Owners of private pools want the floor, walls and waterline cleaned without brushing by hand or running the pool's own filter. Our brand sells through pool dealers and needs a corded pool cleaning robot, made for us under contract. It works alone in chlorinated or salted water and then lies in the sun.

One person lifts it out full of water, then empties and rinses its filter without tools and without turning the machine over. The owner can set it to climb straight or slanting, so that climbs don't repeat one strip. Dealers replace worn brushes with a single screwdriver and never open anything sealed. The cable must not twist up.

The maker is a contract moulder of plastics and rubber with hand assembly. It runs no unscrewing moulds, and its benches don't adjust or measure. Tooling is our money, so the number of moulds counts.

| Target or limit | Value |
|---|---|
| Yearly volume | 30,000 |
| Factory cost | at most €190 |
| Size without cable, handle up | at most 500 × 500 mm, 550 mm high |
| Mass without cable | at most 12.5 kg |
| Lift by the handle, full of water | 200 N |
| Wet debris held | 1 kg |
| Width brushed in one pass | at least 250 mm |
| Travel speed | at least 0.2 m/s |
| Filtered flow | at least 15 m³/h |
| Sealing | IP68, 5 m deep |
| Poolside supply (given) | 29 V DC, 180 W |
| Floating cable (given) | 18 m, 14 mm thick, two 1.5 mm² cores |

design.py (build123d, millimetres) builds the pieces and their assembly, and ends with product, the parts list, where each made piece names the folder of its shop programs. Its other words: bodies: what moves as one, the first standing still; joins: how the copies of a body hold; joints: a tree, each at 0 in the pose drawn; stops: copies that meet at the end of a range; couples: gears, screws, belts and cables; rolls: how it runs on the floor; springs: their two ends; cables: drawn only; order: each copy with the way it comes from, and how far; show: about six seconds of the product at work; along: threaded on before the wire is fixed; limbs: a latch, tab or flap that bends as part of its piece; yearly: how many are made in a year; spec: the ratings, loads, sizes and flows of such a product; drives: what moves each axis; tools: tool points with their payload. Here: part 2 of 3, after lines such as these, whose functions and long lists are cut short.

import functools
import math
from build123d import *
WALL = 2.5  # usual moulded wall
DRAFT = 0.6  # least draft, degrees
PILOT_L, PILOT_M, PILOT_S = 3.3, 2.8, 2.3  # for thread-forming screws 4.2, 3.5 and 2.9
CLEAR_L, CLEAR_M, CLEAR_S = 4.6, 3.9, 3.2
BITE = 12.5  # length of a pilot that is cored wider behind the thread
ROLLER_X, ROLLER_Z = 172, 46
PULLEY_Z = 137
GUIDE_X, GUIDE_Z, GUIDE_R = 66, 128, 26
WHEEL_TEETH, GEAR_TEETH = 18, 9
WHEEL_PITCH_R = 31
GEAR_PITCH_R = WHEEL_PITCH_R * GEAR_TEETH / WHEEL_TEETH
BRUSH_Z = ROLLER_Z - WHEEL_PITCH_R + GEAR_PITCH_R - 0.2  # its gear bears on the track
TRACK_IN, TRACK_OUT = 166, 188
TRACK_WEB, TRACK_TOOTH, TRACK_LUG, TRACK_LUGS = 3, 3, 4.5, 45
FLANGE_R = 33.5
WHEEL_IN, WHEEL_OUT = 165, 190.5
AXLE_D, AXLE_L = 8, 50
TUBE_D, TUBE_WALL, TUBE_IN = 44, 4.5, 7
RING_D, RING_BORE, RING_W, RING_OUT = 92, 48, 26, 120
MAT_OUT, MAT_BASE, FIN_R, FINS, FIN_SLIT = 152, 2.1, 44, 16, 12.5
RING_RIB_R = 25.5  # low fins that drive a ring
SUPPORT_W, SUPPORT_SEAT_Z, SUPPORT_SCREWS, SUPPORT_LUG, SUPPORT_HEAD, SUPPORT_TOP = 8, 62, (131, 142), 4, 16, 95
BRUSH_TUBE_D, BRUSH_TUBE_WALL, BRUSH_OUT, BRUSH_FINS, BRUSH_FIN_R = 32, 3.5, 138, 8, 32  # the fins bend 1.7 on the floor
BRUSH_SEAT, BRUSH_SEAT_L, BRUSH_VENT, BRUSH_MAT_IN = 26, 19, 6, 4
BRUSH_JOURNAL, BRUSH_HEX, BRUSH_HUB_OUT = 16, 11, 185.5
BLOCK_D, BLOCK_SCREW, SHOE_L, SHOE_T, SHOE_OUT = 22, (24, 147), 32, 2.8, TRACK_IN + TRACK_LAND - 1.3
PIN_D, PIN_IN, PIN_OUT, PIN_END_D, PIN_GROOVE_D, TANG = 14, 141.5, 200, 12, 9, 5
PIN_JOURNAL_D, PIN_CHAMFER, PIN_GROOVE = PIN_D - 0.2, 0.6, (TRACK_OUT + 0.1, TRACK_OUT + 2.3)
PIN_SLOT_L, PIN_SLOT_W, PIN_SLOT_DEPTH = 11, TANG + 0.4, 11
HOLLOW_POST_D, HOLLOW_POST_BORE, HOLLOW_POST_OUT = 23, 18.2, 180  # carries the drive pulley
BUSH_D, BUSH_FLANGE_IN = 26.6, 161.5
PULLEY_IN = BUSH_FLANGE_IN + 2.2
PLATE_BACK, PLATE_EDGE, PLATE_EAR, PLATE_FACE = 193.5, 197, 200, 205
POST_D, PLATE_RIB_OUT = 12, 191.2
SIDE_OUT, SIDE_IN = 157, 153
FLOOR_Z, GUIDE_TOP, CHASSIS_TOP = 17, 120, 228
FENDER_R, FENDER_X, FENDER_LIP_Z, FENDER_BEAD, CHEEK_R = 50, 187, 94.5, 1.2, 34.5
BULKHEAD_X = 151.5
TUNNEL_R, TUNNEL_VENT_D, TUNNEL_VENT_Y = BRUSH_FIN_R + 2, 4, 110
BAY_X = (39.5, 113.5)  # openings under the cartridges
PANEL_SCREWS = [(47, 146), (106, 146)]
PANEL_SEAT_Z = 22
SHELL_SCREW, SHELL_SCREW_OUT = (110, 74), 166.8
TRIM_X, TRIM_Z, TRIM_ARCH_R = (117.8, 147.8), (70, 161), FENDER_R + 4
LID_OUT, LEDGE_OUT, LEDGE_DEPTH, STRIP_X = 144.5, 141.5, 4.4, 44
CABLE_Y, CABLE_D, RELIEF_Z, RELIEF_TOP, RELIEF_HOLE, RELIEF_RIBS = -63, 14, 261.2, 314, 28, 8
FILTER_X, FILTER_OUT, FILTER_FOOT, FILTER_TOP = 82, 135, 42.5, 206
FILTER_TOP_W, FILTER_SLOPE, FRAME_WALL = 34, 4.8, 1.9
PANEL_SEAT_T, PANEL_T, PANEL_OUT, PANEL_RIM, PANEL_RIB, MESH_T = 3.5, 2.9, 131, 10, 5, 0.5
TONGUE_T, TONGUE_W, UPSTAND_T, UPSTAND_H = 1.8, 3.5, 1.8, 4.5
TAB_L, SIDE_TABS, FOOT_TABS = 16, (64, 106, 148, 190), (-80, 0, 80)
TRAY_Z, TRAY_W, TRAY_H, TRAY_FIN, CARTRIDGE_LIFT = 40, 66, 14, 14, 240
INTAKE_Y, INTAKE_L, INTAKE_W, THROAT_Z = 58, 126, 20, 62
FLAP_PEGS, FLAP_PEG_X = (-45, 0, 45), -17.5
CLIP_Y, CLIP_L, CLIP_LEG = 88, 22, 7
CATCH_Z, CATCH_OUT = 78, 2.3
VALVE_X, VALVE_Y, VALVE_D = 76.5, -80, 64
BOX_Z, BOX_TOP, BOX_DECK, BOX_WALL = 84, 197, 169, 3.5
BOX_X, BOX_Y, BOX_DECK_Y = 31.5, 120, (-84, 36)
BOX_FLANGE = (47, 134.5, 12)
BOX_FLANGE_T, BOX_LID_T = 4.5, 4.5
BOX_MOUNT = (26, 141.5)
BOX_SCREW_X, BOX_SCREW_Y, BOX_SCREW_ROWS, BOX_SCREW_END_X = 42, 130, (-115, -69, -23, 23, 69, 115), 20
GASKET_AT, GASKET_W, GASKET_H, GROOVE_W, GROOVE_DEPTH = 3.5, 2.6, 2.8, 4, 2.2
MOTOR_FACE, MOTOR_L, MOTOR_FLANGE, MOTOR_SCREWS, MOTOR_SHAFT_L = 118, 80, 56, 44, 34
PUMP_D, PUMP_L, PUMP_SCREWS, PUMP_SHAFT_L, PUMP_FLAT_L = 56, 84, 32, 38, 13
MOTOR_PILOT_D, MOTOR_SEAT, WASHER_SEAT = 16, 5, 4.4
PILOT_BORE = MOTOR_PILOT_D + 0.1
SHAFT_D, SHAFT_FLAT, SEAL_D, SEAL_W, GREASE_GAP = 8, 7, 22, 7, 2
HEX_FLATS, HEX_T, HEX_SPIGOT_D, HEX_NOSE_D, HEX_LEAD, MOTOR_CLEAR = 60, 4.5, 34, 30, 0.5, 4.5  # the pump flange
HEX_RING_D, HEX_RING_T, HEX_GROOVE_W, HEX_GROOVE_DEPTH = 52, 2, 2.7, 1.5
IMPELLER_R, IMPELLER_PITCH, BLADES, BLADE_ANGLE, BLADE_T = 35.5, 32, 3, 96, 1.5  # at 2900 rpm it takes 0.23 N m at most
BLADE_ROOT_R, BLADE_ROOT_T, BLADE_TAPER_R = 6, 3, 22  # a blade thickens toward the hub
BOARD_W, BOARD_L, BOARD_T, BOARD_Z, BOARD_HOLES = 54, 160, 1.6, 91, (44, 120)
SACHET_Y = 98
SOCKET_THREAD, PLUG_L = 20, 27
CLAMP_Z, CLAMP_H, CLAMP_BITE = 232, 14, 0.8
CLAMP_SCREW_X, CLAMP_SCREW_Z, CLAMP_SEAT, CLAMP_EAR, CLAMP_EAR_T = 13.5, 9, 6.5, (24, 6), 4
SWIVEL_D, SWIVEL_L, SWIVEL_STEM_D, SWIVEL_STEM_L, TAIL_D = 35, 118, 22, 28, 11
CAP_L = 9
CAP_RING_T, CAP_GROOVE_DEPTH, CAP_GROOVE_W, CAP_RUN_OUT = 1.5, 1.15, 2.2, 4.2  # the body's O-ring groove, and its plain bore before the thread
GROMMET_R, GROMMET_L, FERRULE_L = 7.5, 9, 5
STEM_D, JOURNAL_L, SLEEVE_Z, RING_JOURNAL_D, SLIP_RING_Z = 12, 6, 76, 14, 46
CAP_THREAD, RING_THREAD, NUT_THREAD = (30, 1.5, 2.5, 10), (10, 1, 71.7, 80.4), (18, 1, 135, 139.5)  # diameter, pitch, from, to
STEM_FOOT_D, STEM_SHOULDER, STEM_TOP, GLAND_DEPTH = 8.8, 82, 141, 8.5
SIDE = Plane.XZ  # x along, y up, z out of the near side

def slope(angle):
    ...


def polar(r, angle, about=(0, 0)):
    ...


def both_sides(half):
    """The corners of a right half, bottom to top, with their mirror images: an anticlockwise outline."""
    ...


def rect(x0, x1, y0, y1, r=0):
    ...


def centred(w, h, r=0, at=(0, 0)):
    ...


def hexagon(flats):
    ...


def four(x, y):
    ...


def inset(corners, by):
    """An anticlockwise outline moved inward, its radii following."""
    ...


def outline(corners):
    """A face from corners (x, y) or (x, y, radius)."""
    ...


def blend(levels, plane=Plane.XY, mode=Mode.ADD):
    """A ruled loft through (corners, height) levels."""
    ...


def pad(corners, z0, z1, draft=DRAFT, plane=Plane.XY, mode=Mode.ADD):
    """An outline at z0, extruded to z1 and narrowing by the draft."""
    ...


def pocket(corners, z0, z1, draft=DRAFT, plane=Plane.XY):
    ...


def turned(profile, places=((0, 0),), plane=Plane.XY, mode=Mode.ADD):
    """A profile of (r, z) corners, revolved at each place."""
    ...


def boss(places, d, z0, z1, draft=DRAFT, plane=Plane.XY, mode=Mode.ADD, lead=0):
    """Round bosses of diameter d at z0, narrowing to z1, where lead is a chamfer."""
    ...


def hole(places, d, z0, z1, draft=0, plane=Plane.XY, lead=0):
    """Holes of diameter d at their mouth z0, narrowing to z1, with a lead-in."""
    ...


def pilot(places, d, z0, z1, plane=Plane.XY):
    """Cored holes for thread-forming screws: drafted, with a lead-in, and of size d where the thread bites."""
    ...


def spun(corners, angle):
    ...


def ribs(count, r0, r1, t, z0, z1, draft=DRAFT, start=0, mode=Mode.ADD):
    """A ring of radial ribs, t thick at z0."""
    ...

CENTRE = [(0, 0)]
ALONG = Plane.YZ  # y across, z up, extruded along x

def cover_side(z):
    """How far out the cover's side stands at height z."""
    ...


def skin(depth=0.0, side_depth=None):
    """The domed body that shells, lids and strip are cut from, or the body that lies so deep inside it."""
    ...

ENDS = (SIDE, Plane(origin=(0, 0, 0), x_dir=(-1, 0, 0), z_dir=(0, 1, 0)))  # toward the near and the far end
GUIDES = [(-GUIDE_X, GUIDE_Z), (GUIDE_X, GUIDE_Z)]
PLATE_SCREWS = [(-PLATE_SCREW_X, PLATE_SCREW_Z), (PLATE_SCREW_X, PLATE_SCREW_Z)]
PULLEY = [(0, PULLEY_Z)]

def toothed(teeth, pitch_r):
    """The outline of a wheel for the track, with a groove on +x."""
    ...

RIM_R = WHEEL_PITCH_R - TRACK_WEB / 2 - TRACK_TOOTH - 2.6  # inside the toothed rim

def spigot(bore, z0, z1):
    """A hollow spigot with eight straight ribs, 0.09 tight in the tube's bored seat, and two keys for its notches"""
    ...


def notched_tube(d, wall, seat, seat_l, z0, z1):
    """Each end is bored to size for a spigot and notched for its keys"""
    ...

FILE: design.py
def finned_mat(tube, fins, tip, fields, root_t, tip_t):
    bore, base = 0.975 * tube, tube / 2 + MAT_BASE  # it is stretched on
    with BuildPart() as fin:
        for z0, z1 in fields:
            count = round((z1 - z0) / FIN_SLIT)
            pad([(base - 1, -root_t / 2), (tip, -tip_t / 2), (tip, tip_t / 2), (base - 1, root_t / 2)], z0, z1, 0)
            for k in range(1, count):
                pocket(rect(tip - 7, tip + 1, -2, 2), z0 + (z1 - z0) * k / count - 0.6, z0 + (z1 - z0) * k / count + 0.6, 0)
        for (_, z0), (z1, _) in zip(fields, fields[1:]):
            pad([(base - 1, -1.5), (RING_RIB_R, -1.4), (RING_RIB_R, 1.4), (base - 1, 1.5)], z0, z1, 0)
    with BuildPart() as mat:
        turned([(bore / 2, fields[0][0]), (base, fields[0][0]), (base, fields[-1][1]), (bore / 2, fields[-1][1])])
        add([solid.rotate(Axis.Z, 360 * k / fins) for k in range(fins) for solid in fin.solids()])
    return mat.part


def make_brush_mat():
    return finned_mat(TUBE_D, FINS, FIN_R, [(TUBE_IN + 0.2, RING_OUT - RING_W / 2 - 0.2), (RING_OUT + RING_W / 2 + 0.2, MAT_OUT)], 3.2, 1.8)


def make_climbing_ring():
    """Stretched over the mat, it sits between two fields of fins and is driven by the low ones."""
    with BuildPart() as ring:
        with BuildSketch(Plane.XY.offset(RING_OUT - RING_W / 2)):
            Circle(RING_D / 2)
            Circle(RING_BORE / 2, mode=Mode.SUBTRACT)
        extrude(amount=RING_W)
    return ring.part


def make_drive_pulley():
    """Eighteen teeth; it runs on the chassis' hollow post, which takes the track's pull, and a short hexagon bore takes the torque"""
    floor = HOLLOW_POST_OUT + 0.5
    with BuildPart() as pulley:
        pad(toothed(WHEEL_TEETH, WHEEL_PITCH_R), PULLEY_IN + 2, TRACK_OUT)
        boss(CENTRE, 2 * FLANGE_R, PULLEY_IN + 2, PULLEY_IN)
        hole(CENTRE, 2 * RIM_R, TRACK_OUT, PULLEY_IN + WALL, DRAFT)
        boss(CENTRE, BUSH_D + 5, PULLEY_IN + 1, floor + WALL)
        boss(CENTRE, 21.4, floor, TRACK_OUT)
        ribs(6, 9, RIM_R + 0.6, 2, PULLEY_IN + 1, TRACK_OUT - 2, start=30)
        hole(CENTRE, BUSH_D + 0.2, PULLEY_IN, floor, DRAFT, lead=0.6)
        blend([(hexagon(PIN_D + 1.4), floor), (hexagon(PIN_D + 0.4), floor + 0.6), (hexagon(PIN_D + 0.25), TRACK_OUT)], mode=Mode.SUBTRACT)
    return pulley.part


def make_drive_pin():
    """From 14 mm hexagon bar, with a closed slot for the motor's tang and a ring groove; it floats between tang and pulley and carries torque only"""
    r, end, groove, lead, (z0, z1) = PIN_JOURNAL_D / 2, PIN_END_D / 2, PIN_GROOVE_D / 2, PIN_CHAMFER, PIN_GROOVE
    with BuildPart() as pin:
        pad(hexagon(PIN_D), PIN_IN, PIN_OUT, 0)
        turned([(0, PIN_IN), (r - lead, PIN_IN), (r, PIN_IN + lead), (r, PULLEY_IN), (9, PULLEY_IN), (9, z0), (groove, z0), (groove, z1), (end, z1), (end, PIN_OUT - lead), (end - lead, PIN_OUT), (0, PIN_OUT)], mode=Mode.INTERSECT)
        with BuildSketch(Plane.XY.offset(PIN_IN)):
            SlotOverall(PIN_SLOT_L, PIN_SLOT_W)
        extrude(amount=PIN_SLOT_DEPTH, mode=Mode.SUBTRACT)
    return pin.part


def make_drive_bush():
    """A wearing sleeve that floats on the hollow post; its flange keeps the pulley off the chassis"""
    r, bore, flange = BUSH_D / 2, HOLLOW_POST_D / 2 + 0.1, BUSH_D / 2 + 2.7
    taper = (HOLLOW_POST_OUT - SIDE_OUT) * slope(DRAFT)
    with BuildPart() as bush:
        turned([(bore + 0.5, SIDE_OUT), (r - 0.06, SIDE_OUT), (r, BUSH_FLANGE_IN), (flange, BUSH_FLANGE_IN), (flange - 0.04, BUSH_FLANGE_IN + 2), (r, BUSH_FLANGE_IN + 2),
                (r - 0.18, HOLLOW_POST_OUT - 0.5), (r - 0.7, HOLLOW_POST_OUT), (bore - taper, HOLLOW_POST_OUT), (bore, SIDE_OUT + 0.5)])
    return bush.part


def make_lock_ring():
    """Snaps sideways into the drive pin's groove"""
    with BuildPart() as ring:
        boss(CENTRE, 20, TRACK_OUT + 0.2, TRACK_OUT + 2.2, 1)
        hole(CENTRE, PIN_GROOVE_D + 0.05, TRACK_OUT, TRACK_OUT + 3)
        pocket([(0, -4.1), (3, -4.1), (11, -6), (11, 6), (3, 4.1), (0, 4.1)], TRACK_OUT, TRACK_OUT + 3, 0)
        pocket(rect(-7.6, 0, -1, 1, 0.9), TRACK_OUT, TRACK_OUT + 3, 0)
    return ring.part


def make_guide_wheel():
    """Runs on the chassis' post and rolls on the track's lugs"""
    inner, outer = SIDE_OUT + 0.3, PLATE_BACK - WALL - 0.3
    with BuildPart() as wheel:
        boss(CENTRE, 2 * GUIDE_R, WHEEL_IN, TRACK_OUT + 0.3, lead=0.8)
        hole(CENTRE, 2 * GUIDE_R - 5, TRACK_OUT + 0.3, WHEEL_IN + WALL, DRAFT)
        boss(CENTRE, POST_D + 5.6, WHEEL_IN + 1, outer)
        boss(CENTRE, POST_D + 5.6, WHEEL_IN + 1, inner)
        ribs(6, POST_D / 2 + 1, GUIDE_R - 2, 2, WHEEL_IN + 1, TRACK_OUT - 3)
        hole(CENTRE, POST_D + 0.45, inner, outer, DRAFT, lead=0.6)
    return wheel.part


# ---------------------------------------------------------------- active brush


def make_active_brush_tube():
    """A cross hole between the two mats lets the air out."""
    with BuildPart() as tube:
        add(notched_tube(BRUSH_TUBE_D, BRUSH_TUBE_WALL, BRUSH_SEAT, BRUSH_SEAT_L, -BRUSH_OUT, BRUSH_OUT))
        hole(CENTRE, BRUSH_VENT, -BRUSH_TUBE_D, BRUSH_TUBE_D, plane=SIDE)
    return tube.part


def make_active_brush_mat():
    return finned_mat(BRUSH_TUBE_D, BRUSH_FINS, BRUSH_FIN_R, [(BRUSH_MAT_IN, BRUSH_OUT - 0.2)], 1.6, 0.9)


def brush_hub(driven):
    with BuildPart() as hub:
        boss(CENTRE, BRUSH_TUBE_D + 4, BRUSH_OUT, BRUSH_OUT + WALL)
        spigot(BRUSH_SEAT, BRUSH_OUT, BRUSH_OUT - BRUSH_SEAT_L + 1)
        boss(CENTRE, BRUSH_JOURNAL, BRUSH_OUT + 1, WHEEL_IN, lead=0.6)
        hole(CENTRE, BRUSH_JOURNAL - 5.5, BRUSH_OUT, WHEEL_IN - WALL * driven, DRAFT)  # the tube floods through the idle end
        if driven:
            pad(hexagon(BRUSH_HEX), WHEEL_IN - 1, BRUSH_HUB_OUT)
            hole(CENTRE, 5.4, WHEEL_IN - WALL, BRUSH_HUB_OUT - BITE, 1)
            pilot(CENTRE, PILOT_L, BRUSH_HUB_OUT, WHEEL_IN)
    return hub.part


def make_active_brush_hub():
    return brush_hub(True)


def make_active_brush_end():
    return brush_hub(False)


def make_active_brush_gear():
    with BuildPart() as gear:
        pad(toothed(GEAR_TEETH, GEAR_PITCH_R), WHEEL_IN + 0.3, TRACK_OUT)
        pocket(hexagon(BRUSH_HEX + 0.45), WHEEL_IN + 0.3, BRUSH_HUB_OUT)
        hole([polar(9.4, 360 * (k + 0.5) / GEAR_TEETH) for k in range(GEAR_TEETH)], 2.8, WHEEL_IN + 0.3, BRUSH_HUB_OUT, DRAFT)  # cored under each tooth
        hole(CENTRE, CLEAR_L, TRACK_OUT, WHEEL_IN)
    return gear.part


def make_brush_bearing():
    """Its shoe lies under the track's smooth edge, 1.4 above the lugs' tips, and keeps the brush gear in mesh; x along, y up from the brush's axis, z out."""
    x, out = BLOCK_SCREW
    face, half, top = WHEEL_IN - 0.4, SHOE_L / 2, ROLLER_Z - WHEEL_PITCH_R - TRACK_WEB / 2 - 0.3 - BRUSH_Z
    level = Plane((0, 0, 0), x_dir=(1, 0, 0), z_dir=(0, 1, 0))
    with BuildPart() as block:
        boss(CENTRE, BLOCK_D, BRUSH_OUT + WALL + 0.4, face, 0)
        blend([(rect(-reach, reach, -face, t - face), y) for reach, t, y in ((half + 6, 3.3, 0), (half, 3.05, top - 1), (half - 6, 3, top - SHOE_T))], level)
        pad(both_sides([(half - 6, top - SHOE_T), (half, top - 1), (half - 2, top)]), face, SHOE_OUT)
        pad(rect(-x - 5.5, x + 5.5, -out - 5.5, -out + 5.5, 3), -1.5, 1.5, 0, level)
        hole(CENTRE, BRUSH_JOURNAL + 0.35, BRUSH_OUT + WALL + 0.4, WHEEL_IN, DRAFT, lead=0.5)
        hole([(-x, -out), (x, -out)], CLEAR_L, -2, 2, plane=level)
    return block.part


# ---------------------------------------------------------------- chassis

WIDTH = (-SIDE_OUT, SIDE_OUT)
FENDER_Z = ROLLER_Z + FENDER_R
TUNNEL_VENTS = [(0, -TUNNEL_VENT_Y), (0, TUNNEL_VENT_Y)]


def round_roller(r, angles):
    return [polar(r, angle, (ROLLER_X, ROLLER_Z)) for angle in angles]


def chassis_face(*steps):
    """A face from right-half points, where a list of two is an arc's middle and end; mirrored about x = 0."""
    edges, here = [], steps[0]
    for step in steps[1:]:
        edges.append(Edge.make_three_point_arc(here, *step) if isinstance(step, list) else Edge.make_line(here, step))
        here = step[1] if isinstance(step, list) else step
    return Face(Wire(edges + [e.mirror(Plane.YZ) for e in edges]))


def across(face, y0, y1, mode=Mode.ADD):
    """A side view, extruded across the robot."""
    extrude(SIDE.offset(y0) * face, amount=y1 - y0, dir=SIDE.z_dir, mode=mode)


def chassis_inside(grow=0.0):
    """Side view of the tub's room: front wall, arch over the roller, bulkhead."""
    r = FENDER_R + 3 - grow
    foot = BULKHEAD_X - 3.8 + grow
    return chassis_face((0, FLOOR_Z + 3 - grow), (ROLLER_X - r - 1.5, FLOOR_Z + 3 - grow), *round_roller(r, [179]), round_roller(r, [150, math.degrees(math.acos((foot - ROLLER_X) / r))]), (foot + 1.6, 240), (0, 240))


def tunnel(r, foot):
    return chassis_face((0, foot), (r + (BRUSH_Z - foot) * slope(1.5), foot), polar(r, 1.5, (0, BRUSH_Z)), [polar(r, 45, (0, BRUSH_Z)), (0, BRUSH_Z + r)])


def make_chassis():
    """One tub with a fender over each roller and a tunnel for the active brush."""
    top = FENDER_Z + 3
    rise = math.degrees(math.acos((BULKHEAD_X - ROLLER_X) / (FENDER_R + 3)))
    side = chassis_face((0, FLOOR_Z), (ROLLER_X - FENDER_R + 2, FLOOR_Z), *round_roller(CHEEK_R, [178]), round_roller(CHEEK_R, [130, 90]), (FENDER_X - 3, ROLLER_Z + CHEEK_R + 1), (FENDER_X - 0.2, FENDER_Z - 10), (FENDER_X, FENDER_LIP_Z), (FENDER_X - 0.05, top - 3), [(FENDER_X - 0.95, top - 0.9), (FENDER_X - 3.05, top)], (ROLLER_X, top), round_roller(FENDER_R + 3, [100, rise]), (BULKHEAD_X - 1.5, CHASSIS_TOP), (0, CHASSIS_TOP))
    with BuildPart() as bead:  # round a fender's front and ends
        across(outline([(BULKHEAD_X - 2, FENDER_Z - 4), (FENDER_X - 0.6, FENDER_Z - 4), (FENDER_X - 0.8, top + FENDER_BEAD, 2.5), (BULKHEAD_X - 2, top + FENDER_BEAD)]), *WIDTH)
        pocket(rect(BULKHEAD_X - 9, FENDER_X - 6, 3.5 - SIDE_OUT, SIDE_OUT - 3.5, 2), top + 2, FENDER_Z - 5, 3)
    with BuildPart() as cradle:  # for one end of the motor box: two posts, tied to the tunnel, to each other and to the wall
        (x, y), foot, wall = BOX_MOUNT, BRUSH_Z + 10, SIDE_OUT - 1
        blend([(centred(2 * reach, t, 0, (0, y)), z) for reach, t, z in ((x + 9, 3.4, foot), (x + 6, 2.5, BOX_Z))])
        blend([(centred(2 * reach, t, 0, (0, y)), z) for reach, t, z in ((x - 6.3, 2.5, BOX_Z), (x - 6.35, 2.4, BOX_Z + 4), (x - 8, 2.3, BOX_Z + 7))])  # a key between the box's ears
        for way in (1, -1):
            boss([(way * x, y)], 9.4, foot, BOX_Z)
            blend([(rect(way * x - t / 2, way * x + t / 2, start, wall), z) for start, t, z in ((y, 3.4, foot), (y + 0.5, 2.5, BOX_Z))])
            blend([(rect(way * x - t / 2, way * x + t / 2, start, wall), z) for start, t, z in ((y + 6.3, 2.5, BOX_Z), (y + 6.35, 2.4, BOX_Z + 4), (SIDE_IN + 1, 2.2, BOX_Z + 14))])  # a fence behind each ear
            blend([(rect(way * 13 - t / 2, way * 13 + t / 2, start, wall), z) for start, t, z in ((y, 3.8, BRUSH_Z + 30), (y + 0.3, 3.35, BOX_Z - 4), (y + 2.5, 3.3, BOX_Z - 2), (y + 3.5, 1.85, PULLEY_Z + 12), (SIDE_IN + 2, 1.3, PULLEY_Z + 38))])  # ribs behind the hollow post
    with BuildPart() as bosses:  # for the two screws of a roller support
        boss([(x, 0) for x in SUPPORT_SCREWS], 9.4, top, SUPPORT_SEAT_Z)
    with BuildPart() as hanger:  # those bosses, their rib, and a socket for the support's head
        add(bosses.part)
        pad(rect(ROLLER_X - FENDER_R - 2, SUPPORT_SCREWS[1], -1.6, 1.6), top, SUPPORT_SEAT_Z)
        pad(centred(SUPPORT_HEAD + 5, SUPPORT_W + 5, 2, (ROLLER_X, 0)), top, SUPPORT_TOP - 5)
        blend([(centred(SUPPORT_HEAD + more, SUPPORT_W + more, 0, (ROLLER_X, 0)), SUPPORT_TOP - down) for more, down in ((1.8, 5), (0.4, 4), (0.3, 0))], mode=Mode.SUBTRACT)
    with BuildPart() as room:
        across(chassis_inside(), *WIDTH)
        pad(centred(400, 2 * SIDE_IN), FLOOR_Z, 245, -DRAFT, mode=Mode.INTERSECT)
        across(tunnel(TUNNEL_R + 3, 0), *WIDTH, mode=Mode.SUBTRACT)
        add([cradle.part, cradle.part.rotate(Axis.Z, 180)], mode=Mode.SUBTRACT)
    with BuildPart() as bays:  # for the rollers and the active brush, open below
        across(chassis_face((0, 0), (210, 0), (210, FENDER_LIP_Z), (FENDER_X - 2.9, FENDER_LIP_Z), (FENDER_X - 3, FENDER_Z), (ROLLER_X, FENDER_Z), round_roller(FENDER_R, [135, 179]), (ROLLER_X - FENDER_R - 2, 5), (0, 5)), *WIDTH)
        across(tunnel(TUNNEL_R, 2), *WIDTH)
        pad(centred(440, 2 * SIDE_IN + 3.4), 0, 110, mode=Mode.INTERSECT)
        boss(four(*BLOCK_SCREW), 9.4, BRUSH_Z + 31, BRUSH_Z + 1.5, mode=Mode.SUBTRACT)
        add([hanger.part, hanger.part.rotate(Axis.Z, 180)], mode=Mode.SUBTRACT)
    with BuildPart() as under_lids:
        add(skin(WALL + 0.5))
        pad(centred(400, 2 * LEDGE_OUT - 1), 100, 270, 0, mode=Mode.INTERSECT)
    with BuildPart() as covered:  # bulkheads and side walls end 0.5 under the cover, so that the pump draws through the intakes
        pad(centred(320, 330), 120, 240, 0)
        add([skin(LEDGE_DEPTH + 0.5, WALL + 0.5), under_lids.part], mode=Mode.SUBTRACT)
    with BuildPart() as chassis:
        across(side, *WIDTH)
        add([bead.part, bead.part.rotate(Axis.Z, 180)])
        add([bosses.part, bosses.part.rotate(Axis.Z, 180)])  # the outer ones stand within the cheeks' radius
        for cut in (room, bays, covered):
            add(cut.part, mode=Mode.SUBTRACT)
        for way in (1, -1):
            pocket(rect(*sorted(way * x for x in BAY_X), -SIDE_IN + 0.1, SIDE_IN - 0.1), FLOOR_Z - 1, FLOOR_Z + 4, 0)
        with BuildPart() as corner:  # ribs that lead a cartridge in and guide it, and bosses for a bottom panel
            inner, outer = FILTER_X - TRAY_W / 2 - 0.3, FILTER_X + TRAY_W / 2 + 0.3
            pad(rect(inner - 3.4, inner, FILTER_OUT - 5, SIDE_IN + 2.8), PANEL_SEAT_Z, GUIDE_TOP)
            pad(rect(outer, outer + 3.4, FILTER_OUT - 5, SIDE_IN + 2.8), FLOOR_Z + 2, GUIDE_TOP)
            for x in (FILTER_X - 24, PANEL_SCREWS[1][0]):
                blend([(rect(x - t / 2, x + t / 2, start, SIDE_IN + 2.8), z) for start, t, z in ((FILTER_OUT + 2.8, 3.8, PANEL_SEAT_Z), (FILTER_OUT + 3.8, 1.8, GUIDE_TOP), (SIDE_IN + 2, 1.2, GUIDE_TOP + 28))])
            boss(PANEL_SCREWS, 8.6, PANEL_SEAT_Z, PANEL_SEAT_Z + 16)
            pilot(PANEL_SCREWS, PILOT_L, PANEL_SEAT_Z, PANEL_SEAT_Z + 14)
        half = [corner.part, corner.part.mirror(Plane.XZ)]
        add(half + [part.rotate(Axis.Z, 180) for part in half])
        pilot(four(*BOX_MOUNT), PILOT_L, BOX_Z, BOX_Z - 24)
        pilot(four(*BLOCK_SCREW), PILOT_L, BRUSH_Z + 1.5, BRUSH_Z + 19)
        for x, depth in zip(SUPPORT_SCREWS, (13, 22)):
            pilot([(x, 0), (-x, 0)], PILOT_L, SUPPORT_SEAT_Z, SUPPORT_SEAT_Z + depth)
        hole(TUNNEL_VENTS, TUNNEL_VENT_D, BRUSH_Z + TUNNEL_R - 1, BRUSH_Z + TUNNEL_R + 4)  # they let the tunnel's air out
        for plane in ENDS:
            boss(GUIDES, POST_D + 0.1, SIDE_OUT - 1, PLATE_BACK - WALL, plane=plane, lead=0.8)
            boss(PLATE_SCREWS, 11.2, SIDE_OUT - 1, PLATE_EDGE, plane=plane, lead=0.5)
            boss(PULLEY, HOLLOW_POST_D, SIDE_OUT - 1, HOLLOW_POST_OUT, plane=plane, lead=0.5)
            shell_screws = [(-SHELL_SCREW[0], SHELL_SCREW[1]), SHELL_SCREW]
            shell_seat = cover_side(SHELL_SCREW[1]) - WALL - 0.12
            boss(shell_screws, 9.4, SIDE_OUT - 1, shell_seat, 1, plane)
            hole(GUIDES, PILOT_L, PLATE_BACK - WALL, SIDE_OUT + 1, plane=plane, lead=0.4)
            hole(PLATE_SCREWS, PILOT_L, PLATE_EDGE, SIDE_OUT + 4, plane=plane, lead=0.4)
            hole(shell_screws, PILOT_L, shell_seat, SIDE_IN - 1, plane=plane, lead=0.4)
            hole(PULLEY, HOLLOW_POST_BORE, HOLLOW_POST_OUT, SIDE_IN - 1, DRAFT, plane, 0.5)
            pocket(rect(-BLOCK_D / 2 - 0.2, BLOCK_D / 2 + 0.2, -10, BRUSH_Z + BLOCK_D / 2 + 0.1, BLOCK_D / 2), SIDE_IN, SIDE_OUT + 1, 0, plane)
    return chassis.part


def make_bottom_panel():
    """Closes a bay from below: intake throat, drain holes, rests for the cartridge"""
    under, screws = FLOOR_Z - 3.4, [(x, way * y) for x, y in PANEL_SCREWS for way in (1, -1)]
    mouth, valve = (FILTER_X, INTAKE_Y), (VALVE_X, VALVE_Y)
    with BuildPart() as panel:
        pad(rect(TUNNEL_R + 1, ROLLER_X - FENDER_R - 1.5, 1 - SIDE_OUT, SIDE_OUT - 1, 4), FLOOR_Z, under, 1)
        pad(centred(INTAKE_W + 6, INTAKE_L + 6, 5, mouth), under + 1, TRAY_Z + 6, 1)
        boss([valve], VALVE_D + 6, under + 1, FLOOR_Z + 3, 20)
        boss(screws, 13.4, under + 1, PANEL_SEAT_Z, 2)
        for y in (-126, -28, 128):
            pad(rect(FILTER_X - 28, FILTER_X + 28, y - 1.1, y + 1.1), under + 1, TRAY_Z)
        blend([(centred(INTAKE_W + 5, INTAKE_L + 5, 4.5, mouth), under), (centred(INTAKE_W + 1, INTAKE_L + 1, 2.5, mouth), FLOOR_Z), (centred(INTAKE_W, INTAKE_L, 2, mouth), TRAY_Z + 6)], mode=Mode.SUBTRACT)
        hole([valve], VALVE_D + 3, under, FLOOR_Z + 0.5, 20)
        hole([valve], 5, under, FLOOR_Z + 4)
        hole([polar(18, 60 * k, valve) for k in range(6)], 14, under, FLOOR_Z + 4)
        hole(screws, 9.2, under, PANEL_SEAT_Z - WALL, 2)
        hole(screws, CLEAR_L, under, PANEL_SEAT_Z + 1)
    return panel.part


def make_trim_float():
    """Closed-cell foam, wedged behind a bulkhead: with two of them the flooded robot weighs about 3 N, which the pump holds on a wall"""
    with BuildPart() as block:
        pad(rect(*TRIM_X, -SIDE_IN - 0.9, SIDE_IN + 0.9, 3), *TRIM_Z, -DRAFT)
        hole([(ROLLER_X, ROLLER_Z)], 2 * TRIM_ARCH_R, *WIDTH, plane=SIDE)  # clear of the arch over the roller
    return block.part


def make_drain_valve():
    """An umbrella that suction holds shut and the water's weight opens"""
    with BuildPart() as valve:
        turned([(0, -2.4), (6, -2.4), (VALVE_D / 2, -1), (VALVE_D / 2, 0), (2.4, 0), (2.4, WALL), (3.2, WALL), (3.2, WALL + 0.6), (1.6, 7), (0, 7)])
    return valve.part


def make_roller_support():
    """Stands between two half rollers with its head in a socket of the fender; two screws from below free it for a change of brushes. x and y from the rollers' axis"""
    half, head, xs = SUPPORT_W / 2, SUPPORT_HEAD / 2, [x - ROLLER_X for x in SUPPORT_SCREWS]
    seat, top, heel = SUPPORT_SEAT_Z - ROLLER_Z, SUPPORT_TOP - ROLLER_Z, xs[1] + 5
    side = [(-3.4, -7.4, 7.2), (7.4, -7.4, 7.2), (head, top - 6), (head, top, 1), (-head, top, 1), (-head, top - 6), (heel, seat), (xs[0] - 5, seat), (xs[0] - 5, seat - SUPPORT_LUG), (heel, seat - SUPPORT_LUG)]
    upward = Plane((0, seat, 0), x_dir=(1, 0, 0), z_dir=(0, 1, 0))
    with BuildPart() as support:
        for way in (1, -1):
            pad(side, 0, way * half, 1)
            pocket([(-6, -1.6, 0.5), (4.9, -1.6, 0.5), (5.1, seat - 3.2, 1), (heel + 3.4, seat - 3.2, 0.5)], way * half, way * 1.3, 2)
            pocket([(heel + 3.2, seat - 0.8, 0.8), (5.1, seat - 0.8, 1), (head - 2.6, top - 3, 1.5), (2.6 - head, top - 3, 1.5), (2.6 - head, top - 7)], way * half, way * 1.3, 2)
            boss(CENTRE, AXLE_D + 5.4, 0, way * half, 1)
        hole(CENTRE, AXLE_D - 0.08, half, -half, lead=0.5)
        hole([(x, 0) for x in xs], CLEAR_L, 1, -SUPPORT_LUG - 1, plane=upward)
    return support.part


# ---------------------------------------------------------------- filter cartridges (x from their middle)

PANEL_FOOT, PANEL_TOP = FILTER_FOOT + 6, FILTER_TOP - 0.4
PANEL_H = (PANEL_TOP - PANEL_FOOT) / math.cos(math.radians(FILTER_SLOPE))
MESH_SIZE = (2 * PANEL_OUT - 6, round(PANEL_H) - 6)

def wedge(depth, z0, z1):
    return both_sides([(FILTER_TOP_W / 2 - depth + (FILTER_TOP - z) * slope(FILTER_SLOPE), z) for z in (z0, z1)])


def cartridge_room(depth):
    with BuildPart() as room:
        low, high = FILTER_FOOT - 20, FILTER_TOP - depth
        blend([(centred(2 * wedge(PANEL_SEAT_T + depth, low, high)[k][0], 2 * (FILTER_OUT - 0.5 - depth - 2 * k)), z) for k, z in enumerate((low, high))])
    return room.part


def layer(outer, inner, z0, z1):
    """Side view of what lies between two depths under the frame's +x face."""
    return wedge(outer, z0, z1)[:2] + wedge(inner, z0, z1)[1::-1]


@functools.cache
def tab_slots():
    """The grooves behind the tabs of one face, cored through the posts and through the sill: those at the -y end, at the +y end and at the foot"""
    groove, top = PANEL_SEAT_T - TONGUE_T - 0.05, PANEL_FOOT + TONGUE_W - 0.5
    with BuildPart() as end:
        for z in SIDE_TABS:
            pad(layer(groove, PANEL_SEAT_T, z - TAB_L / 2, z + TAB_L / 2), PANEL_OUT - TONGUE_W, FILTER_OUT + 1, -DRAFT, SIDE)
    with BuildPart() as foot:
        low, high, seat, _ = layer(groove, PANEL_SEAT_T, FILTER_FOOT, top)
        for y in FOOT_TABS:
            blend([(rect(seat[0] - more, x, y - TAB_L / 2 - more, y + TAB_L / 2 + more), z) for more, (x, z) in ((0.1, low), (0, high))])
    return end.part, end.part.mirror(Plane.XZ), foot.part


def make_cartridge_frame():
    """A wedge, open below, with a window behind each panel and a grip on top. A panel slides down behind eleven tabs, which keep its sides and foot on the seat."""
    with BuildPart() as tabs:
        reach, depth = PANEL_OUT - TONGUE_W + 0.5, PANEL_SEAT_T - TONGUE_T
        for z in SIDE_TABS:
            for way in (1, -1):
                pad(layer(0, depth, z - TAB_L / 2, z + TAB_L / 2), way * reach, way * (PANEL_OUT + 1), 0, SIDE)
        for y in FOOT_TABS:
            pad(layer(0, depth, PANEL_FOOT - 1, PANEL_FOOT + TONGUE_W - 0.5), y - TAB_L / 2, y + TAB_L / 2, 0, SIDE)
    with BuildPart() as frame:
        pad(wedge(0, FILTER_FOOT, FILTER_TOP), -FILTER_OUT, FILTER_OUT, 0, SIDE)
        for way in (1, -1):  # a seat for a panel on either face
            seat = [(way * x, z) for x, z in wedge(PANEL_SEAT_T, PANEL_FOOT, FILTER_TOP + 1)[:2]]
            pocket([*seat, (way * 50, FILTER_TOP + 1), (way * 50, PANEL_FOOT)], -PANEL_OUT - 0.3, PANEL_OUT + 0.3, 0, SIDE)
        pocket(rect(-PANEL_OUT + 8, PANEL_OUT - 8, PANEL_FOOT + 8, FILTER_TOP - 9, 2), -50, 50, 0, ALONG)  # the window, through both seats
        for turn in (0, 180):
            add(tabs.part.rotate(Axis.Z, turn))
            add([slots.rotate(Axis.Z, turn) for slots in tab_slots()], mode=Mode.SUBTRACT)
        blend([(centred(22, 34, 2), FILTER_TOP - 1), (centred(21, 33, 1.5), FILTER_TOP + 19)])  # grip
        add(cartridge_room(FRAME_WALL), mode=Mode.SUBTRACT)
        pocket(centred(17.6, 29.6, 1), FILTER_TOP - 3, FILTER_TOP + 17, 1)
        clips = [(0, -CLIP_Y), (0, CLIP_Y)]
        boss(clips, 6.4, FILTER_TOP - 1, FILTER_TOP - 9)
        hole(clips, PILOT_S, FILTER_TOP, FILTER_TOP - 10, lead=0.3)
        for plane in ENDS:  # the ends are ladders: two posts and their rungs
            for z0, z1 in ((FILTER_FOOT + 14, 110), (116, 160), (166, FILTER_TOP - 5)):
                pocket(wedge(11.5, z0, z1), FILTER_OUT, FILTER_OUT - 1.4, 5, plane)
            pad([(FILTER_OUT - 2, CATCH_Z - 6), (FILTER_OUT + 0.3, CATCH_Z - 6), (FILTER_OUT + CATCH_OUT, CATCH_Z - 1), (FILTER_OUT + CATCH_OUT, CATCH_Z), (FILTER_OUT - 2, CATCH_Z)], -5, 5, 0, ALONG if plane is ENDS[1] else ALONG.rotated((0, 0, 180)))
    return frame.part


def make_cartridge_floor():
    """Snaps under the frame and comes off for rinsing; its throat carries the flap"""
    mouth, out = (0, INTAKE_Y), FILTER_OUT + 2.5
    with BuildPart() as arm:
        pad(rect(-12, 12, -out - 0.7, -FILTER_OUT - 0.35), TRAY_Z + TRAY_H, CATCH_Z + 8)
        pad(both_sides([(11, TRAY_Z + TRAY_H), (9, CATCH_Z + 8, 5)]), 0, 150, 0, SIDE, Mode.INTERSECT)
        pad(rect(-11, 11, -out - 0.7, -out + 1), TRAY_Z + TRAY_H, TRAY_Z)
        # a tapered fin under each end finds the chassis' guide ribs from 7 aside
        blend([(centred(w, t, 0, (0, 2 - FILTER_OUT)), z) for w, t, z in ((TRAY_W - 0.4, 2.2, TRAY_Z), (TRAY_W - TRAY_FIN, 1.8, TRAY_Z - TRAY_FIN))])
    with BuildPart() as floor:
        pad(centred(TRAY_W, 2 * out, 2), TRAY_Z + TRAY_H, TRAY_Z)
        pocket(centred(TRAY_W - 3.7, 2 * FILTER_OUT + 0.7, 0.4), TRAY_Z + TRAY_H, FILTER_FOOT)
        add([arm.part, arm.part.rotate(Axis.Z, 180)])
        for plane in ENDS:
            pocket(rect(-5.3, 5.3, CATCH_Z - 8, CATCH_Z + 0.1), FILTER_OUT - 1, out + 1, 0, plane)
        pad(centred(INTAKE_W + 10, INTAKE_L + 10, 5, mouth), TRAY_Z + 1, THROAT_Z)
        pad(rect(FLAP_PEG_X - 4.4, -INTAKE_W / 2, INTAKE_Y - 58, INTAKE_Y + 58, 2), TRAY_Z + 1, THROAT_Z)
        pocket(rect(FLAP_PEG_X - 2.7, FLAP_PEG_X + 2.7, INTAKE_Y - 56, INTAKE_Y + 56, 1), TRAY_Z, THROAT_Z - 2)
        pocket(centred(INTAKE_W + 6, INTAKE_L + 6, 4, mouth), TRAY_Z, THROAT_Z - 2)
        pocket(centred(INTAKE_W, INTAKE_L, 2, mouth), THROAT_Z - 3, THROAT_Z + 1)
        hole([(FLAP_PEG_X, INTAKE_Y + y) for y in FLAP_PEGS], 3, THROAT_Z + 1, THROAT_Z - 3)
    return floor.part


def make_intake_flap():
    """Suction lifts it off the throat; three barbed pegs hold its edge"""
    with BuildPart() as flap:
        pad(rect(FLAP_PEG_X - 3, INTAKE_W / 2 + 4, -INTAKE_L / 2 - 3, INTAKE_L / 2 + 3, 3), 0, 1.5, 0)
        turned([(0, 0), (1.45, 0), (1.45, -2), (2, -2), (2, -2.4), (1, -5), (0, -5)], [(FLAP_PEG_X, y) for y in FLAP_PEGS])
    return flap.part


def make_filter_mesh():
    with BuildPart() as mesh:
        pad(centred(*MESH_SIZE, 2), 0, MESH_T, 0)
    return mesh.part


def make_filter_panel():
    """A rim and eight ribs, moulded over the mesh. Upstands on them stiffen it against the suction; a tongue at sides and foot runs behind the frame's tabs"""
    w, h, foot = PANEL_OUT - PANEL_RIM, PANEL_H / 2 - PANEL_RIM, -PANEL_H / 2
    spokes = [(2 * math.hypot(x, y) + 2, math.degrees(math.atan2(y, x))) for x, y in ((w, 0), (w, h), (0, h), (-w, h))]
    with BuildPart() as upstands:
        pad(centred(2 * (w + UPSTAND_T), 2 * (h + UPSTAND_T)), PANEL_T, PANEL_T + UPSTAND_H, 1)
        pocket(centred(2 * w, 2 * h), PANEL_T, PANEL_T + UPSTAND_H, -1)
        for length, angle in spokes:
            pad(spun(centred(length - 0.6, UPSTAND_T), angle), PANEL_T, PANEL_T + UPSTAND_H, 1)
        pocket([(foot, PANEL_T), (foot + 6, PANEL_T), (foot + 22, PANEL_T + UPSTAND_H), (foot, PANEL_T + UPSTAND_H)], -PANEL_OUT, PANEL_OUT, 0, ALONG)  # they stay within the floor's width
    with BuildPart() as panel:
        with BuildSketch():
            RectangleRounded(2 * PANEL_OUT, PANEL_H, 2)
            Rectangle(2 * w, 2 * h, mode=Mode.SUBTRACT)
            for length, angle in spokes:
                Rectangle(length, PANEL_RIB, rotation=angle)
            Circle(8)
        extrude(amount=PANEL_T)
        with BuildSketch(Plane.XY.offset(TONGUE_T)):
            Rectangle(2 * PANEL_OUT, PANEL_H)
            add(outline(rect(TONGUE_W - PANEL_OUT, PANEL_OUT - TONGUE_W, foot + TONGUE_W, PANEL_H)), mode=Mode.SUBTRACT)
        extrude(amount=PANEL_T, mode=Mode.SUBTRACT)
        add(upstands.part)
        add(make_filter_mesh(), mode=Mode.SUBTRACT)
    return panel.part


def make_filter_clip():
    """Straddles the frame and bears on the top edges of both panels."""
    inner = FILTER_TOP_W / 2 - PANEL_SEAT_T + PANEL_T + 0.02
    with BuildPart() as clip:
        pad(both_sides([(0, 0), (inner, 0), (inner + CLIP_LEG * slope(FILTER_SLOPE), -CLIP_LEG), (inner + 2.6, -CLIP_LEG), (inner + 2.4, 2.2, 1.5)]), -CLIP_L / 2, CLIP_L / 2, 0, SIDE)
        for y in (-9.5, 9.5):
            pad(centred(2 * inner - 4, 1.8, 0, (0, y)), 2, 8, 1)
        hole(CENTRE, CLEAR_S, 3, -1)
    return clip.part


# ---------------------------------------------------------------- motor unit

BOX_SCREWS = [(way * BOX_SCREW_X, y) for y in BOX_SCREW_ROWS for way in (1, -1)] + four(BOX_SCREW_END_X, BOX_SCREW_Y)
MOTOR_HOLES = four(MOTOR_SCREWS / 2, MOTOR_SCREWS / 2)
PUMP_HOLES = four(PUMP_SCREWS / 2, PUMP_SCREWS / 2)
SEAL_NOSE = MOTOR_SEAT + 2 * SEAL_W + GREASE_GAP + 0.6  # from a motor's face to the end of its seal housing
IMPELLER_Z = BOX_TOP + PUMP_SHAFT_L - PUMP_FLAT_L
ROOF_Z = BOX_TOP + BOX_WALL
CLAMP_POSTS = [(way * CLAMP_EAR[0], CABLE_Y + way * CLAMP_EAR[1]) for way in (1, -1)]


def box_body(out, foot):
    """The box's room, or what lies so far outside it: a low deck with a raised middle."""
    plan = centred(2 * (BOX_X + out), 2 * (BOX_Y + out), 2 + out)
    y0, y1 = BOX_DECK_Y[0] - out, BOX_DECK_Y[1] + out
    with BuildPart() as body:
        pad(inset(plan, (foot - BOX_Z) * slope(DRAFT)), foot, BOX_TOP + out)
        pocket([(-150, BOX_DECK + out), (y0 - 2, BOX_DECK + out), (y0, 210), (-150, 210)], -50, 50, 0, ALONG)
        pocket([(y1 + 2, BOX_DECK + out), (150, BOX_DECK + out), (150, 210), (y1, 210)], -50, 50, 0, ALONG)
    return body.part


def seal_housing(face, holes, plane):
    """Seat of a gear motor's pilot, a parallel 22 H8 bore for two lip seals with grease between them, and four screw holes with faces for their sealing washers."""
    boss(CENTRE, SEAL_D + 7.4, face + 2, face + SEAL_NOSE, 1, plane)
    boss(holes, 10.6, face + 2, face + WASHER_SEAT, 2, plane)
    hole(holes, 11, face + WASHER_SEAT + 2, face + WASHER_SEAT, plane=plane)
    hole(CENTRE, SEAL_D, face + SEAL_NOSE, face + MOTOR_SEAT, 0, plane, lead=0.5)
    hole(CENTRE, MOTOR_PILOT_D + 0.25, face + SEAL_NOSE, face - 1, plane=plane)
    hole(holes, 4.4, face + MOTOR_SEAT + 2, face - 1, plane=plane)


def make_motor_box():
    x, y, r = BOX_FLANGE
    with BuildPart() as box:
        add(box_body(BOX_WALL, BOX_Z))
        pad(centred(2 * x, 2 * y, r), BOX_Z, BOX_Z + BOX_FLANGE_T, 1)
        for at in four(BOX_MOUNT[0], BOX_MOUNT[1] - 6):  # four corner mounts
            pad(centred(12, 24, 5.9, at), BOX_Z, BOX_Z + BOX_FLANGE_T, 1)
        boss(BOX_SCREWS, 7.6, BOX_Z + 1, BOX_Z + 13)
        for at in four(BOX_SCREW_END_X, BOX_Y + 4.5):
            pad(centred(2.4, 6, 0, at), BOX_Z + 1, BOX_Z + 12)
        for sx, sy in BOX_SCREWS[:-4]:  # a rib above each screw stiffens the wall
            way = math.copysign(1, sx)
            blend([(rect(*sorted((way * (BOX_X + 0.5), way * reach)), sy - half, sy + half), z) for reach, half, z in ((BOX_SCREW_X - 2.6, 1.6, BOX_Z + 1), (BOX_X + BOX_WALL + 1, 0.8, BOX_DECK - 8))])
        add(box_body(0, BOX_Z - 1), mode=Mode.SUBTRACT)
        for plane in ENDS:
            for at in (-MOTOR_SCREWS / 2, MOTOR_SCREWS / 2):  # the gear motor's flange bears on two flat ribs
                blend([([(at - half, PULLEY_Z - MOTOR_FLANGE / 2), (at + half, PULLEY_Z - MOTOR_FLANGE / 2), (at + half + more, BOX_DECK + 1), (at - half - more, BOX_DECK + 1)], out) for half, more, out in ((1, 0, MOTOR_FACE), (6, 5, BOX_Y + 0.5))], plane)
            seal_housing(MOTOR_FACE, MOTOR_HOLES, plane.shift_origin((0, 0, PULLEY_Z)))
        hole(CENTRE, HEX_SPIGOT_D + 0.3, ROOF_Z, BOX_TOP, DRAFT, lead=0.4)
        hole(PUMP_HOLES, MOTOR_CLEAR, ROOF_Z, BOX_TOP)
        turned(rect(HEX_RING_D / 2, HEX_RING_D / 2 + HEX_GROOVE_W, ROOF_Z - HEX_GROOVE_DEPTH, ROOF_Z), mode=Mode.SUBTRACT)  # for the pump flange's O-ring
        boss(CLAMP_POSTS, 11, ROOF_Z, CLAMP_Z)  # for the cable clamp; cored from the dry side, with blind holes on the wet one
        hole(CLAMP_POSTS, 5.6, BOX_TOP, CLAMP_Z - 14, DRAFT)
        pilot(CLAMP_POSTS, PILOT_M, CLAMP_Z, CLAMP_Z - 11)
        hole([(0, CABLE_Y)], SOCKET_THREAD + 0.3, BOX_TOP + 5, BOX_TOP - 1)
        pilot(BOX_SCREWS, PILOT_M, BOX_Z, BOX_Z + 14)
        hole(four(*BOX_MOUNT), CLEAR_L, BOX_Z - 1, BOX_Z + 6)
    return box.part


def make_pump_flange():
    """Its spigot bears on the pump motor's face, on heat paste, and leads the motor's heat into the pumped water; a 22 H8 bore takes two lip seals."""
    with BuildPart() as flange:
        pad(hexagon(HEX_FLATS), BOX_WALL, BOX_WALL + HEX_T, 0)
        boss(CENTRE, HEX_SPIGOT_D, BOX_WALL, 0, 0, lead=HEX_LEAD)
        boss(CENTRE, HEX_NOSE_D, BOX_WALL, SEAL_NOSE, 0, lead=HEX_LEAD)
        hole(CENTRE, SEAL_D, SEAL_NOSE, MOTOR_SEAT, lead=HEX_LEAD)
        hole(CENTRE, PILOT_BORE, MOTOR_SEAT, 0)
        hole(PUMP_HOLES, MOTOR_CLEAR, 0, SEAL_NOSE)
    return flange.part


def make_cable_clamp():
    """One of two halves: screwed face to face, their ribs bite 0.8 into the cable, and their ears take its pull to the motor box, past the plug."""
    (x, y), r = CLAMP_EAR, CABLE_D / 2
    teeth = [corner for k in (1, 2, 3) for corner in ((r, k * CLAMP_H / 4 - 1.3), (r - CLAMP_BITE, k * CLAMP_H / 4 - 0.5), (r - CLAMP_BITE, k * CLAMP_H / 4 + 0.5), (r, k * CLAMP_H / 4 + 1.3))]
    with BuildPart() as clamp:
        boss(CENTRE, CABLE_D + 6, 0, CLAMP_H, 0)
        pad(rect(-18, 18, 0, CLAMP_H), 0, -3.5, 0, SIDE)
        boss([(CLAMP_SCREW_X, CLAMP_SCREW_Z)], 7.6, 0, -CLAMP_SEAT, plane=SIDE)
        boss([(-CLAMP_SCREW_X, CLAMP_SCREW_Z)], 7.6, 0, -10, 1, SIDE)
        pad(rect(-18, 18, 0, CLAMP_H), 0, -20, 1, SIDE, Mode.INTERSECT)
        pad([(r + 1, 0), (x + 5.5, 0), (x + 5.3, y + 5.5), (r + 1.2, y + 5.5)], 0, CLAMP_EAR_T, 0)
        turned([(0, 0), (r, 0), *teeth, (r, CLAMP_H), (0, CLAMP_H)], mode=Mode.SUBTRACT)
        hole([(CLAMP_SCREW_X, CLAMP_SCREW_Z)], CLEAR_M + 0.2, 0, -12, DRAFT, SIDE)
        pilot([(-CLAMP_SCREW_X, CLAMP_SCREW_Z)], PILOT_M, 0, -12, SIDE)
        hole([CLAMP_EAR], CLEAR_M, 0, CLAMP_EAR_T)
    return clamp.part


def gasket_ring(width, z0, z1, mode=Mode.ADD):
    with BuildSketch(Plane.XY.offset(z0)) as ring:
        for grow, how in ((GASKET_AT + width / 2, Mode.ADD), (GASKET_AT - width / 2, Mode.SUBTRACT)):
            RectangleRounded(2 * (BOX_X + grow), 2 * (BOX_Y + grow), 3 + grow, mode=how)
    extrude(ring.sketch, amount=z1 - z0, mode=mode)


BOARD_POSTS = four(BOARD_HOLES[0] / 2, BOARD_HOLES[1] / 2)


def make_motor_box_lid():
    x, y, r = BOX_FLANGE
    under = BOX_Z - BOX_LID_T
    with BuildPart() as lid:
        pad(centred(2 * x, 2 * y, r), BOX_Z, under, 1)
        for row in (-92, -46, 0, 46, 92):
            pad(centred(2 * x - 6, 2.4, 0, (0, row)), under, under - 6, 1)
        pad(centred(2.4, 2 * y - 16), under, under - 6, 1)
        boss(BOARD_POSTS, 6.6, BOX_Z, BOARD_Z)
        pad(centred(46, 30, 3, (0, SACHET_Y)), BOX_Z, BOX_Z + 14)  # pocket for the desiccant; the gear motor above keeps it in
        pocket(centred(42.4, 26.4, 1.2, (0, SACHET_Y)), BOX_Z + 14, BOX_Z)
        gasket_ring(GROOVE_W, BOX_Z - GROOVE_DEPTH, BOX_Z, Mode.SUBTRACT)
        hole(BOARD_POSTS, PILOT_S, BOARD_Z, BOARD_Z - 9, lead=0.3)
        hole(BOX_SCREWS, CLEAR_M, BOX_Z + 1, under - 1)
    return lid.part


def make_box_gasket():
    """Drawn as moulded; the flange squeezes it by a fifth."""
    with BuildPart() as gasket:
        gasket_ring(GASKET_W, 0, GASKET_H)
        fillet(gasket.edges().filter_by(Axis.Z, reverse=True), 1.1)
    return gasket.part


def helical(corners):
    """A left-handed blade; corners gives its section (r, z) for each height of the screw surface."""
    sections = []
    for k in range(7):
        angle = BLADE_ANGLE * k / 6
        z = 4 + IMPELLER_PITCH * angle / 360
        sections.append((Plane.XZ.rotated((0, 0, -angle)) * outline(corners(z))).outer_wire())
    return Solid.make_loft(sections)


def make_impeller():
    top = PUMP_FLAT_L + WALL
    taper = [(BLADE_ROOT_R, BLADE_ROOT_T), (BLADE_TAPER_R, BLADE_T), (IMPELLER_R, BLADE_T)]
    with BuildPart() as impeller:
        boss(CENTRE, 15.4, 0, top, lead=0.6)
        blade = helical(lambda z: [(r, z - t / 2) for r, t in taper] + [(r, z + t / 2) for r, t in taper[::-1]])
        add([blade.rotate(Axis.Z, 360 * k / BLADES) for k in range(BLADES)])
        with BuildSketch():  # for the shaft with its flat
            Circle(SHAFT_D / 2 + 0.22)
            with Locations((SHAFT_FLAT + 0.22, 0)):
                Rectangle(SHAFT_D, SHAFT_D, mode=Mode.SUBTRACT)
        extrude(amount=PUMP_FLAT_L, taper=DRAFT, mode=Mode.SUBTRACT)
        hole(CENTRE, 4.4, top, 0)
    return impeller.part


def make_control_board():
    with BuildPart() as board:
        pad(centred(BOARD_W, BOARD_L, 3), 0, BOARD_T, 0)
        hole(BOARD_POSTS, CLEAR_S, 0, BOARD_T)
    return board.part


# ---------------------------------------------------------------- cable swivel

SWIVEL_BORE = SWIVEL_D / 2 - WALL
GROMMET_Z = (WALL - CAP_L, NUT_THREAD[2] - GROMMET_L)
FERRULE_Z = (GROMMET_Z[0] + GROMMET_L, GROMMET_Z[1] - FERRULE_L)
STEM_FOOT = SLIP_RING_Z + 14


def make_swivel_body():
    """The nose takes a lip seal; behind it a sleeve carries the stem in two journals, 29 apart. Six ribs surround the slip ring, and one keys it"""
    r, nose, seat, lip = SWIVEL_D / 2, SWIVEL_L - 14, SEAL_D / 2, SWIVEL_L - SEAL_W
    upper, lower, groove, crest = STEM_D / 2 + 0.08, RING_JOURNAL_D / 2 + 0.04, SWIVEL_BORE + CAP_GROOVE_DEPTH, SWIVEL_BORE - 0.85
    sleeve = [(upper, lip), (upper + 0.06, lip - JOURNAL_L), (lower - 0.3, lip - JOURNAL_L - 0.7), (lower, SLEEVE_Z + JOURNAL_L), (lower + 0.06, SLEEVE_Z + 0.3), (lower + 0.3, SLEEVE_Z), (9.2, SLEEVE_Z), (9.55, lip - WALL)]
    mouth = [(crest, CAP_THREAD[3] + 1.5), (SWIVEL_BORE, CAP_THREAD[3] + 1.5), (SWIVEL_BORE, CAP_RUN_OUT), (SWIVEL_BORE + 0.3, CAP_RUN_OUT), (SWIVEL_BORE + 0.3, CAP_GROOVE_W), (groove, CAP_GROOVE_W), (groove, 0.3), (groove + 0.3, 0)]
    with BuildPart() as body:
        turned([(r, 0), (r - 1.1, nose - 2, 4), (14.2, nose + 4), (13.8, SWIVEL_L, 1), (seat + 0.4, SWIVEL_L), (seat, SWIVEL_L - 0.4), (seat, lip), *sleeve, (11.6, lip - WALL), (12, nose + 1), (crest - 1, nose - 4), *mouth])
        with BuildPart() as rib:
            pad([(15.2, SLIP_RING_Z - 4), (11.4, SLIP_RING_Z), (11.05, SLEEVE_Z + 1), (8.6, SLEEVE_Z + 3.5), (8.6, lip - 1), (12.6, lip - 1), (15, nose - 4)], -2, 2, 0, SIDE)
            pad(rect(7, 16, -1.4, 1.4), lip - 1, SLIP_RING_Z - 4, mode=Mode.INTERSECT)
        add([rib.part.rotate(Axis.Z, 60 * k) for k in range(6)])
        pad(rect(9.6, 13, -0.9, 0.9), SLEEVE_Z + 4, SLIP_RING_Z + 1)
    return body.part


def make_swivel_cap():
    """Fluted cap, screwed into the body on an O-ring; its sleeve takes a grommet and keeps the slip ring in"""
    r, floor, top, end = SWIVEL_D / 2, WALL - CAP_L, CAP_THREAD[3], SLIP_RING_Z - 0.3
    sleeve = [(GROMMET_R + 2.6, floor), (GROMMET_R + 2, end), (GROMMET_R + 0.4, end), (GROMMET_R - 0.2, floor), (TAIL_D / 2 + 0.4, floor)]
    with BuildPart() as cap:
        turned([(TAIL_D / 2 + 0.3, -CAP_L), (r - 1, -CAP_L, 1.5), (r, 0), (SWIVEL_BORE, 0), (SWIVEL_BORE, top - 0.6), (SWIVEL_BORE - 0.6, top), (SWIVEL_BORE - 2.2, top), (SWIVEL_BORE - 2.4, 0), (SWIVEL_BORE - 2.5, floor), *sleeve])
        ribs(10, r - 1.5, r + 1.6, 3.4, 0, -7.5, 2)
    return cap.part


def make_swivel_stem():
    """Turns in the body; a grommet grips the pool-side tail, and its turned shank carries the seal's lip, the thrust nut and the slip ring's rotor"""
    r, shank, foot, collar, floor = SWIVEL_STEM_D / 2, STEM_D / 2, STEM_FOOT_D / 2, SWIVEL_L + 0.3, STEM_TOP - GLAND_DEPTH
    (d, _, tip, _), (gland, pitch, *_) = RING_THREAD, NUT_THREAD
    outside = [(foot - 0.4, STEM_FOOT), (foot, STEM_FOOT + 0.4), (foot, tip), (d / 2, tip + 0.6), (d / 2, STEM_SHOULDER), (shank - 0.4, STEM_SHOULDER), (shank, STEM_SHOULDER + 1.5), (shank, collar), (r, collar), (r - 0.26, STEM_TOP, 0.4)]
    inside = [(gland / 2, STEM_TOP), (gland / 2, floor + 2), ((gland - pitch) / 2, floor + 2), ((gland - pitch) / 2, floor), (GROMMET_R - 0.1, floor - 0.7), (GROMMET_R - 0.3, FERRULE_Z[1]), (3.05, FERRULE_Z[1]), (2.4, STEM_FOOT)]
    with BuildPart() as stem:
        turned(outside + inside)
    return stem.part


def make_swivel_ring():
    """A nut, screwed against the stem's shoulder: its hexagon takes the cable's pull on the body's sleeve, and its neck is the stem's inner journal"""
    d, _, z0, z1 = RING_THREAD
    with BuildPart() as ring:
        pad(hexagon(16), SLEEVE_Z - 0.3, z0)
        boss(CENTRE, RING_JOURNAL_D, SLEEVE_Z - 0.3, STEM_SHOULDER, lead=0.4)
        hole(CENTRE, d, z0, z1)
        hole(CENTRE, d + 0.3, STEM_SHOULDER, z1 - 0.4)
    return ring.part


def make_swivel_nut():
    """Screwed into the stem's end, it squeezes the grommet"""
    d, _, tip, _ = NUT_THREAD
    with BuildPart() as nut:
        pad(hexagon(19), STEM_TOP, SWIVEL_L + SWIVEL_STEM_L)
        boss(CENTRE, d, STEM_TOP, tip, 0, lead=0.6)
        hole(CENTRE, TAIL_D + 0.7, SWIVEL_L + SWIVEL_STEM_L, tip, DRAFT)
    return nut.part


def make_tail_grommet():
    """Squeezed between a tail and the swivel, it seals and grips the cable"""
    with BuildPart() as grommet:
        turned([(TAIL_D / 2, 0), (GROMMET_R - 0.4, 0), (GROMMET_R + 0.15, 1.5), (GROMMET_R + 0.3, GROMMET_L), (TAIL_D / 2, GROMMET_L)])
    return grommet.part


# ---------------------------------------------------------------- bought parts


def make_gear_motor():
    """Square flange, gearbox, motor and encoder cap; the face lies on z = 0."""
    with BuildPart() as motor:
        pad(centred(MOTOR_FLANGE, MOTOR_FLANGE, 6), 0, -8, 0)
        turned([(0, 3), (MOTOR_PILOT_D / 2 - 0.4, 3), (MOTOR_PILOT_D / 2, 2.6), (MOTOR_PILOT_D / 2, -1), (27, -1), (27, -28), (26, -29), (26, 10 - MOTOR_L, 1), (22, 10 - MOTOR_L), (22, -MOTOR_L, 2), (0, -MOTOR_L)])
        pad(centred(17, 6, 0, (0, -21)), 2 - MOTOR_L, 8 - MOTOR_L, 0)  # outlet of its leads
        hole(MOTOR_HOLES, 4, 0, -8)
        hole(CENTRE, SHAFT_D + 0.1, 3, -20)
    return motor.part


def make_gear_motor_shaft():
    with BuildPart() as shaft:
        boss(CENTRE, SHAFT_D, -19.9, MOTOR_SHAFT_L, 0, lead=0.7)
        for way in (1, -1):
            pocket(centred(10, 4, 0, (0, way * (TANG / 2 + 2))), MOTOR_SHAFT_L, PIN_IN - MOTOR_FACE - 0.5, 0)
    return shaft.part


def make_pump_motor():
    with BuildPart() as motor:
        r = PUMP_D / 2
        turned([(0, 3), (MOTOR_PILOT_D / 2 - 0.4, 3), (MOTOR_PILOT_D / 2, 2.6), (MOTOR_PILOT_D / 2, 0), (r, 0, 1), (r, 12 - PUMP_L), (r - 1, 11 - PUMP_L), (r - 1, 3 - PUMP_L, 2), (11, 3 - PUMP_L), (10, -PUMP_L), (0, -PUMP_L)])
        for way in (1, -1):  # brush holders with their tabs
            pad(centred(16, 9, 0, (way * 19, 0)), 4 - PUMP_L, -PUMP_L, 0)
        hole(PUMP_HOLES, 4, 0, -9)
        hole(CENTRE, SHAFT_D + 0.1, 3, -30)
    return motor.part


def make_pump_shaft():
    with BuildPart() as shaft:
        boss(CENTRE, SHAFT_D, -29.9, PUMP_SHAFT_L, 0, lead=0.4)
        pocket(centred(SHAFT_D, SHAFT_D, 0, (SHAFT_FLAT, 0)), PUMP_SHAFT_L, PUMP_SHAFT_L - PUMP_FLAT_L, 0)
        hole(CENTRE, 4, PUMP_SHAFT_L, PUMP_SHAFT_L - 12)
    return shaft.part


def lip_seal(shaft):
    """Pressure type with a short, stiff lip, 0.2 over its bore; the open side faces the water at +z."""
    r, h, w = shaft / 2, (SEAL_D + 0.2 - shaft) / 2, SEAL_W
    ring = [(0.93, 0), (1, 0.1), (1, 0.9), (0.93, 1), (0.76, 1), (0.72, 0.95), (0.72, 0.5)]
    lip = [(0.4, 0.5), (0.3, 0.58), (0.3, 0.76), (0.36, 0.8), (0.36, 0.88), (0.3, 0.95), (0.23, 0.95), (0, 0.72), (0.1, 0.5), (0.12, 0)]
    with BuildPart() as seal:
        turned([(r + a * h, b * w) for a, b in ring] + [(r + a * w, b * w) for a, b in lip])
    return seal.part


def make_shaft_seal():
    return lip_seal(SHAFT_D)


def make_swivel_seal():
    return lip_seal(12)


def make_cable_socket():
    """Its flange lies on z = 0; M20 below, M22 for the plug's ring above."""
    with BuildPart() as socket:
        turned([(0, -13), (SOCKET_THREAD / 2, -13), (SOCKET_THREAD / 2, 0), (14, 0), (14, 3), (11, 3), (11, 15), (8, 15), (8, 3), (0, 3)])
    return socket.part
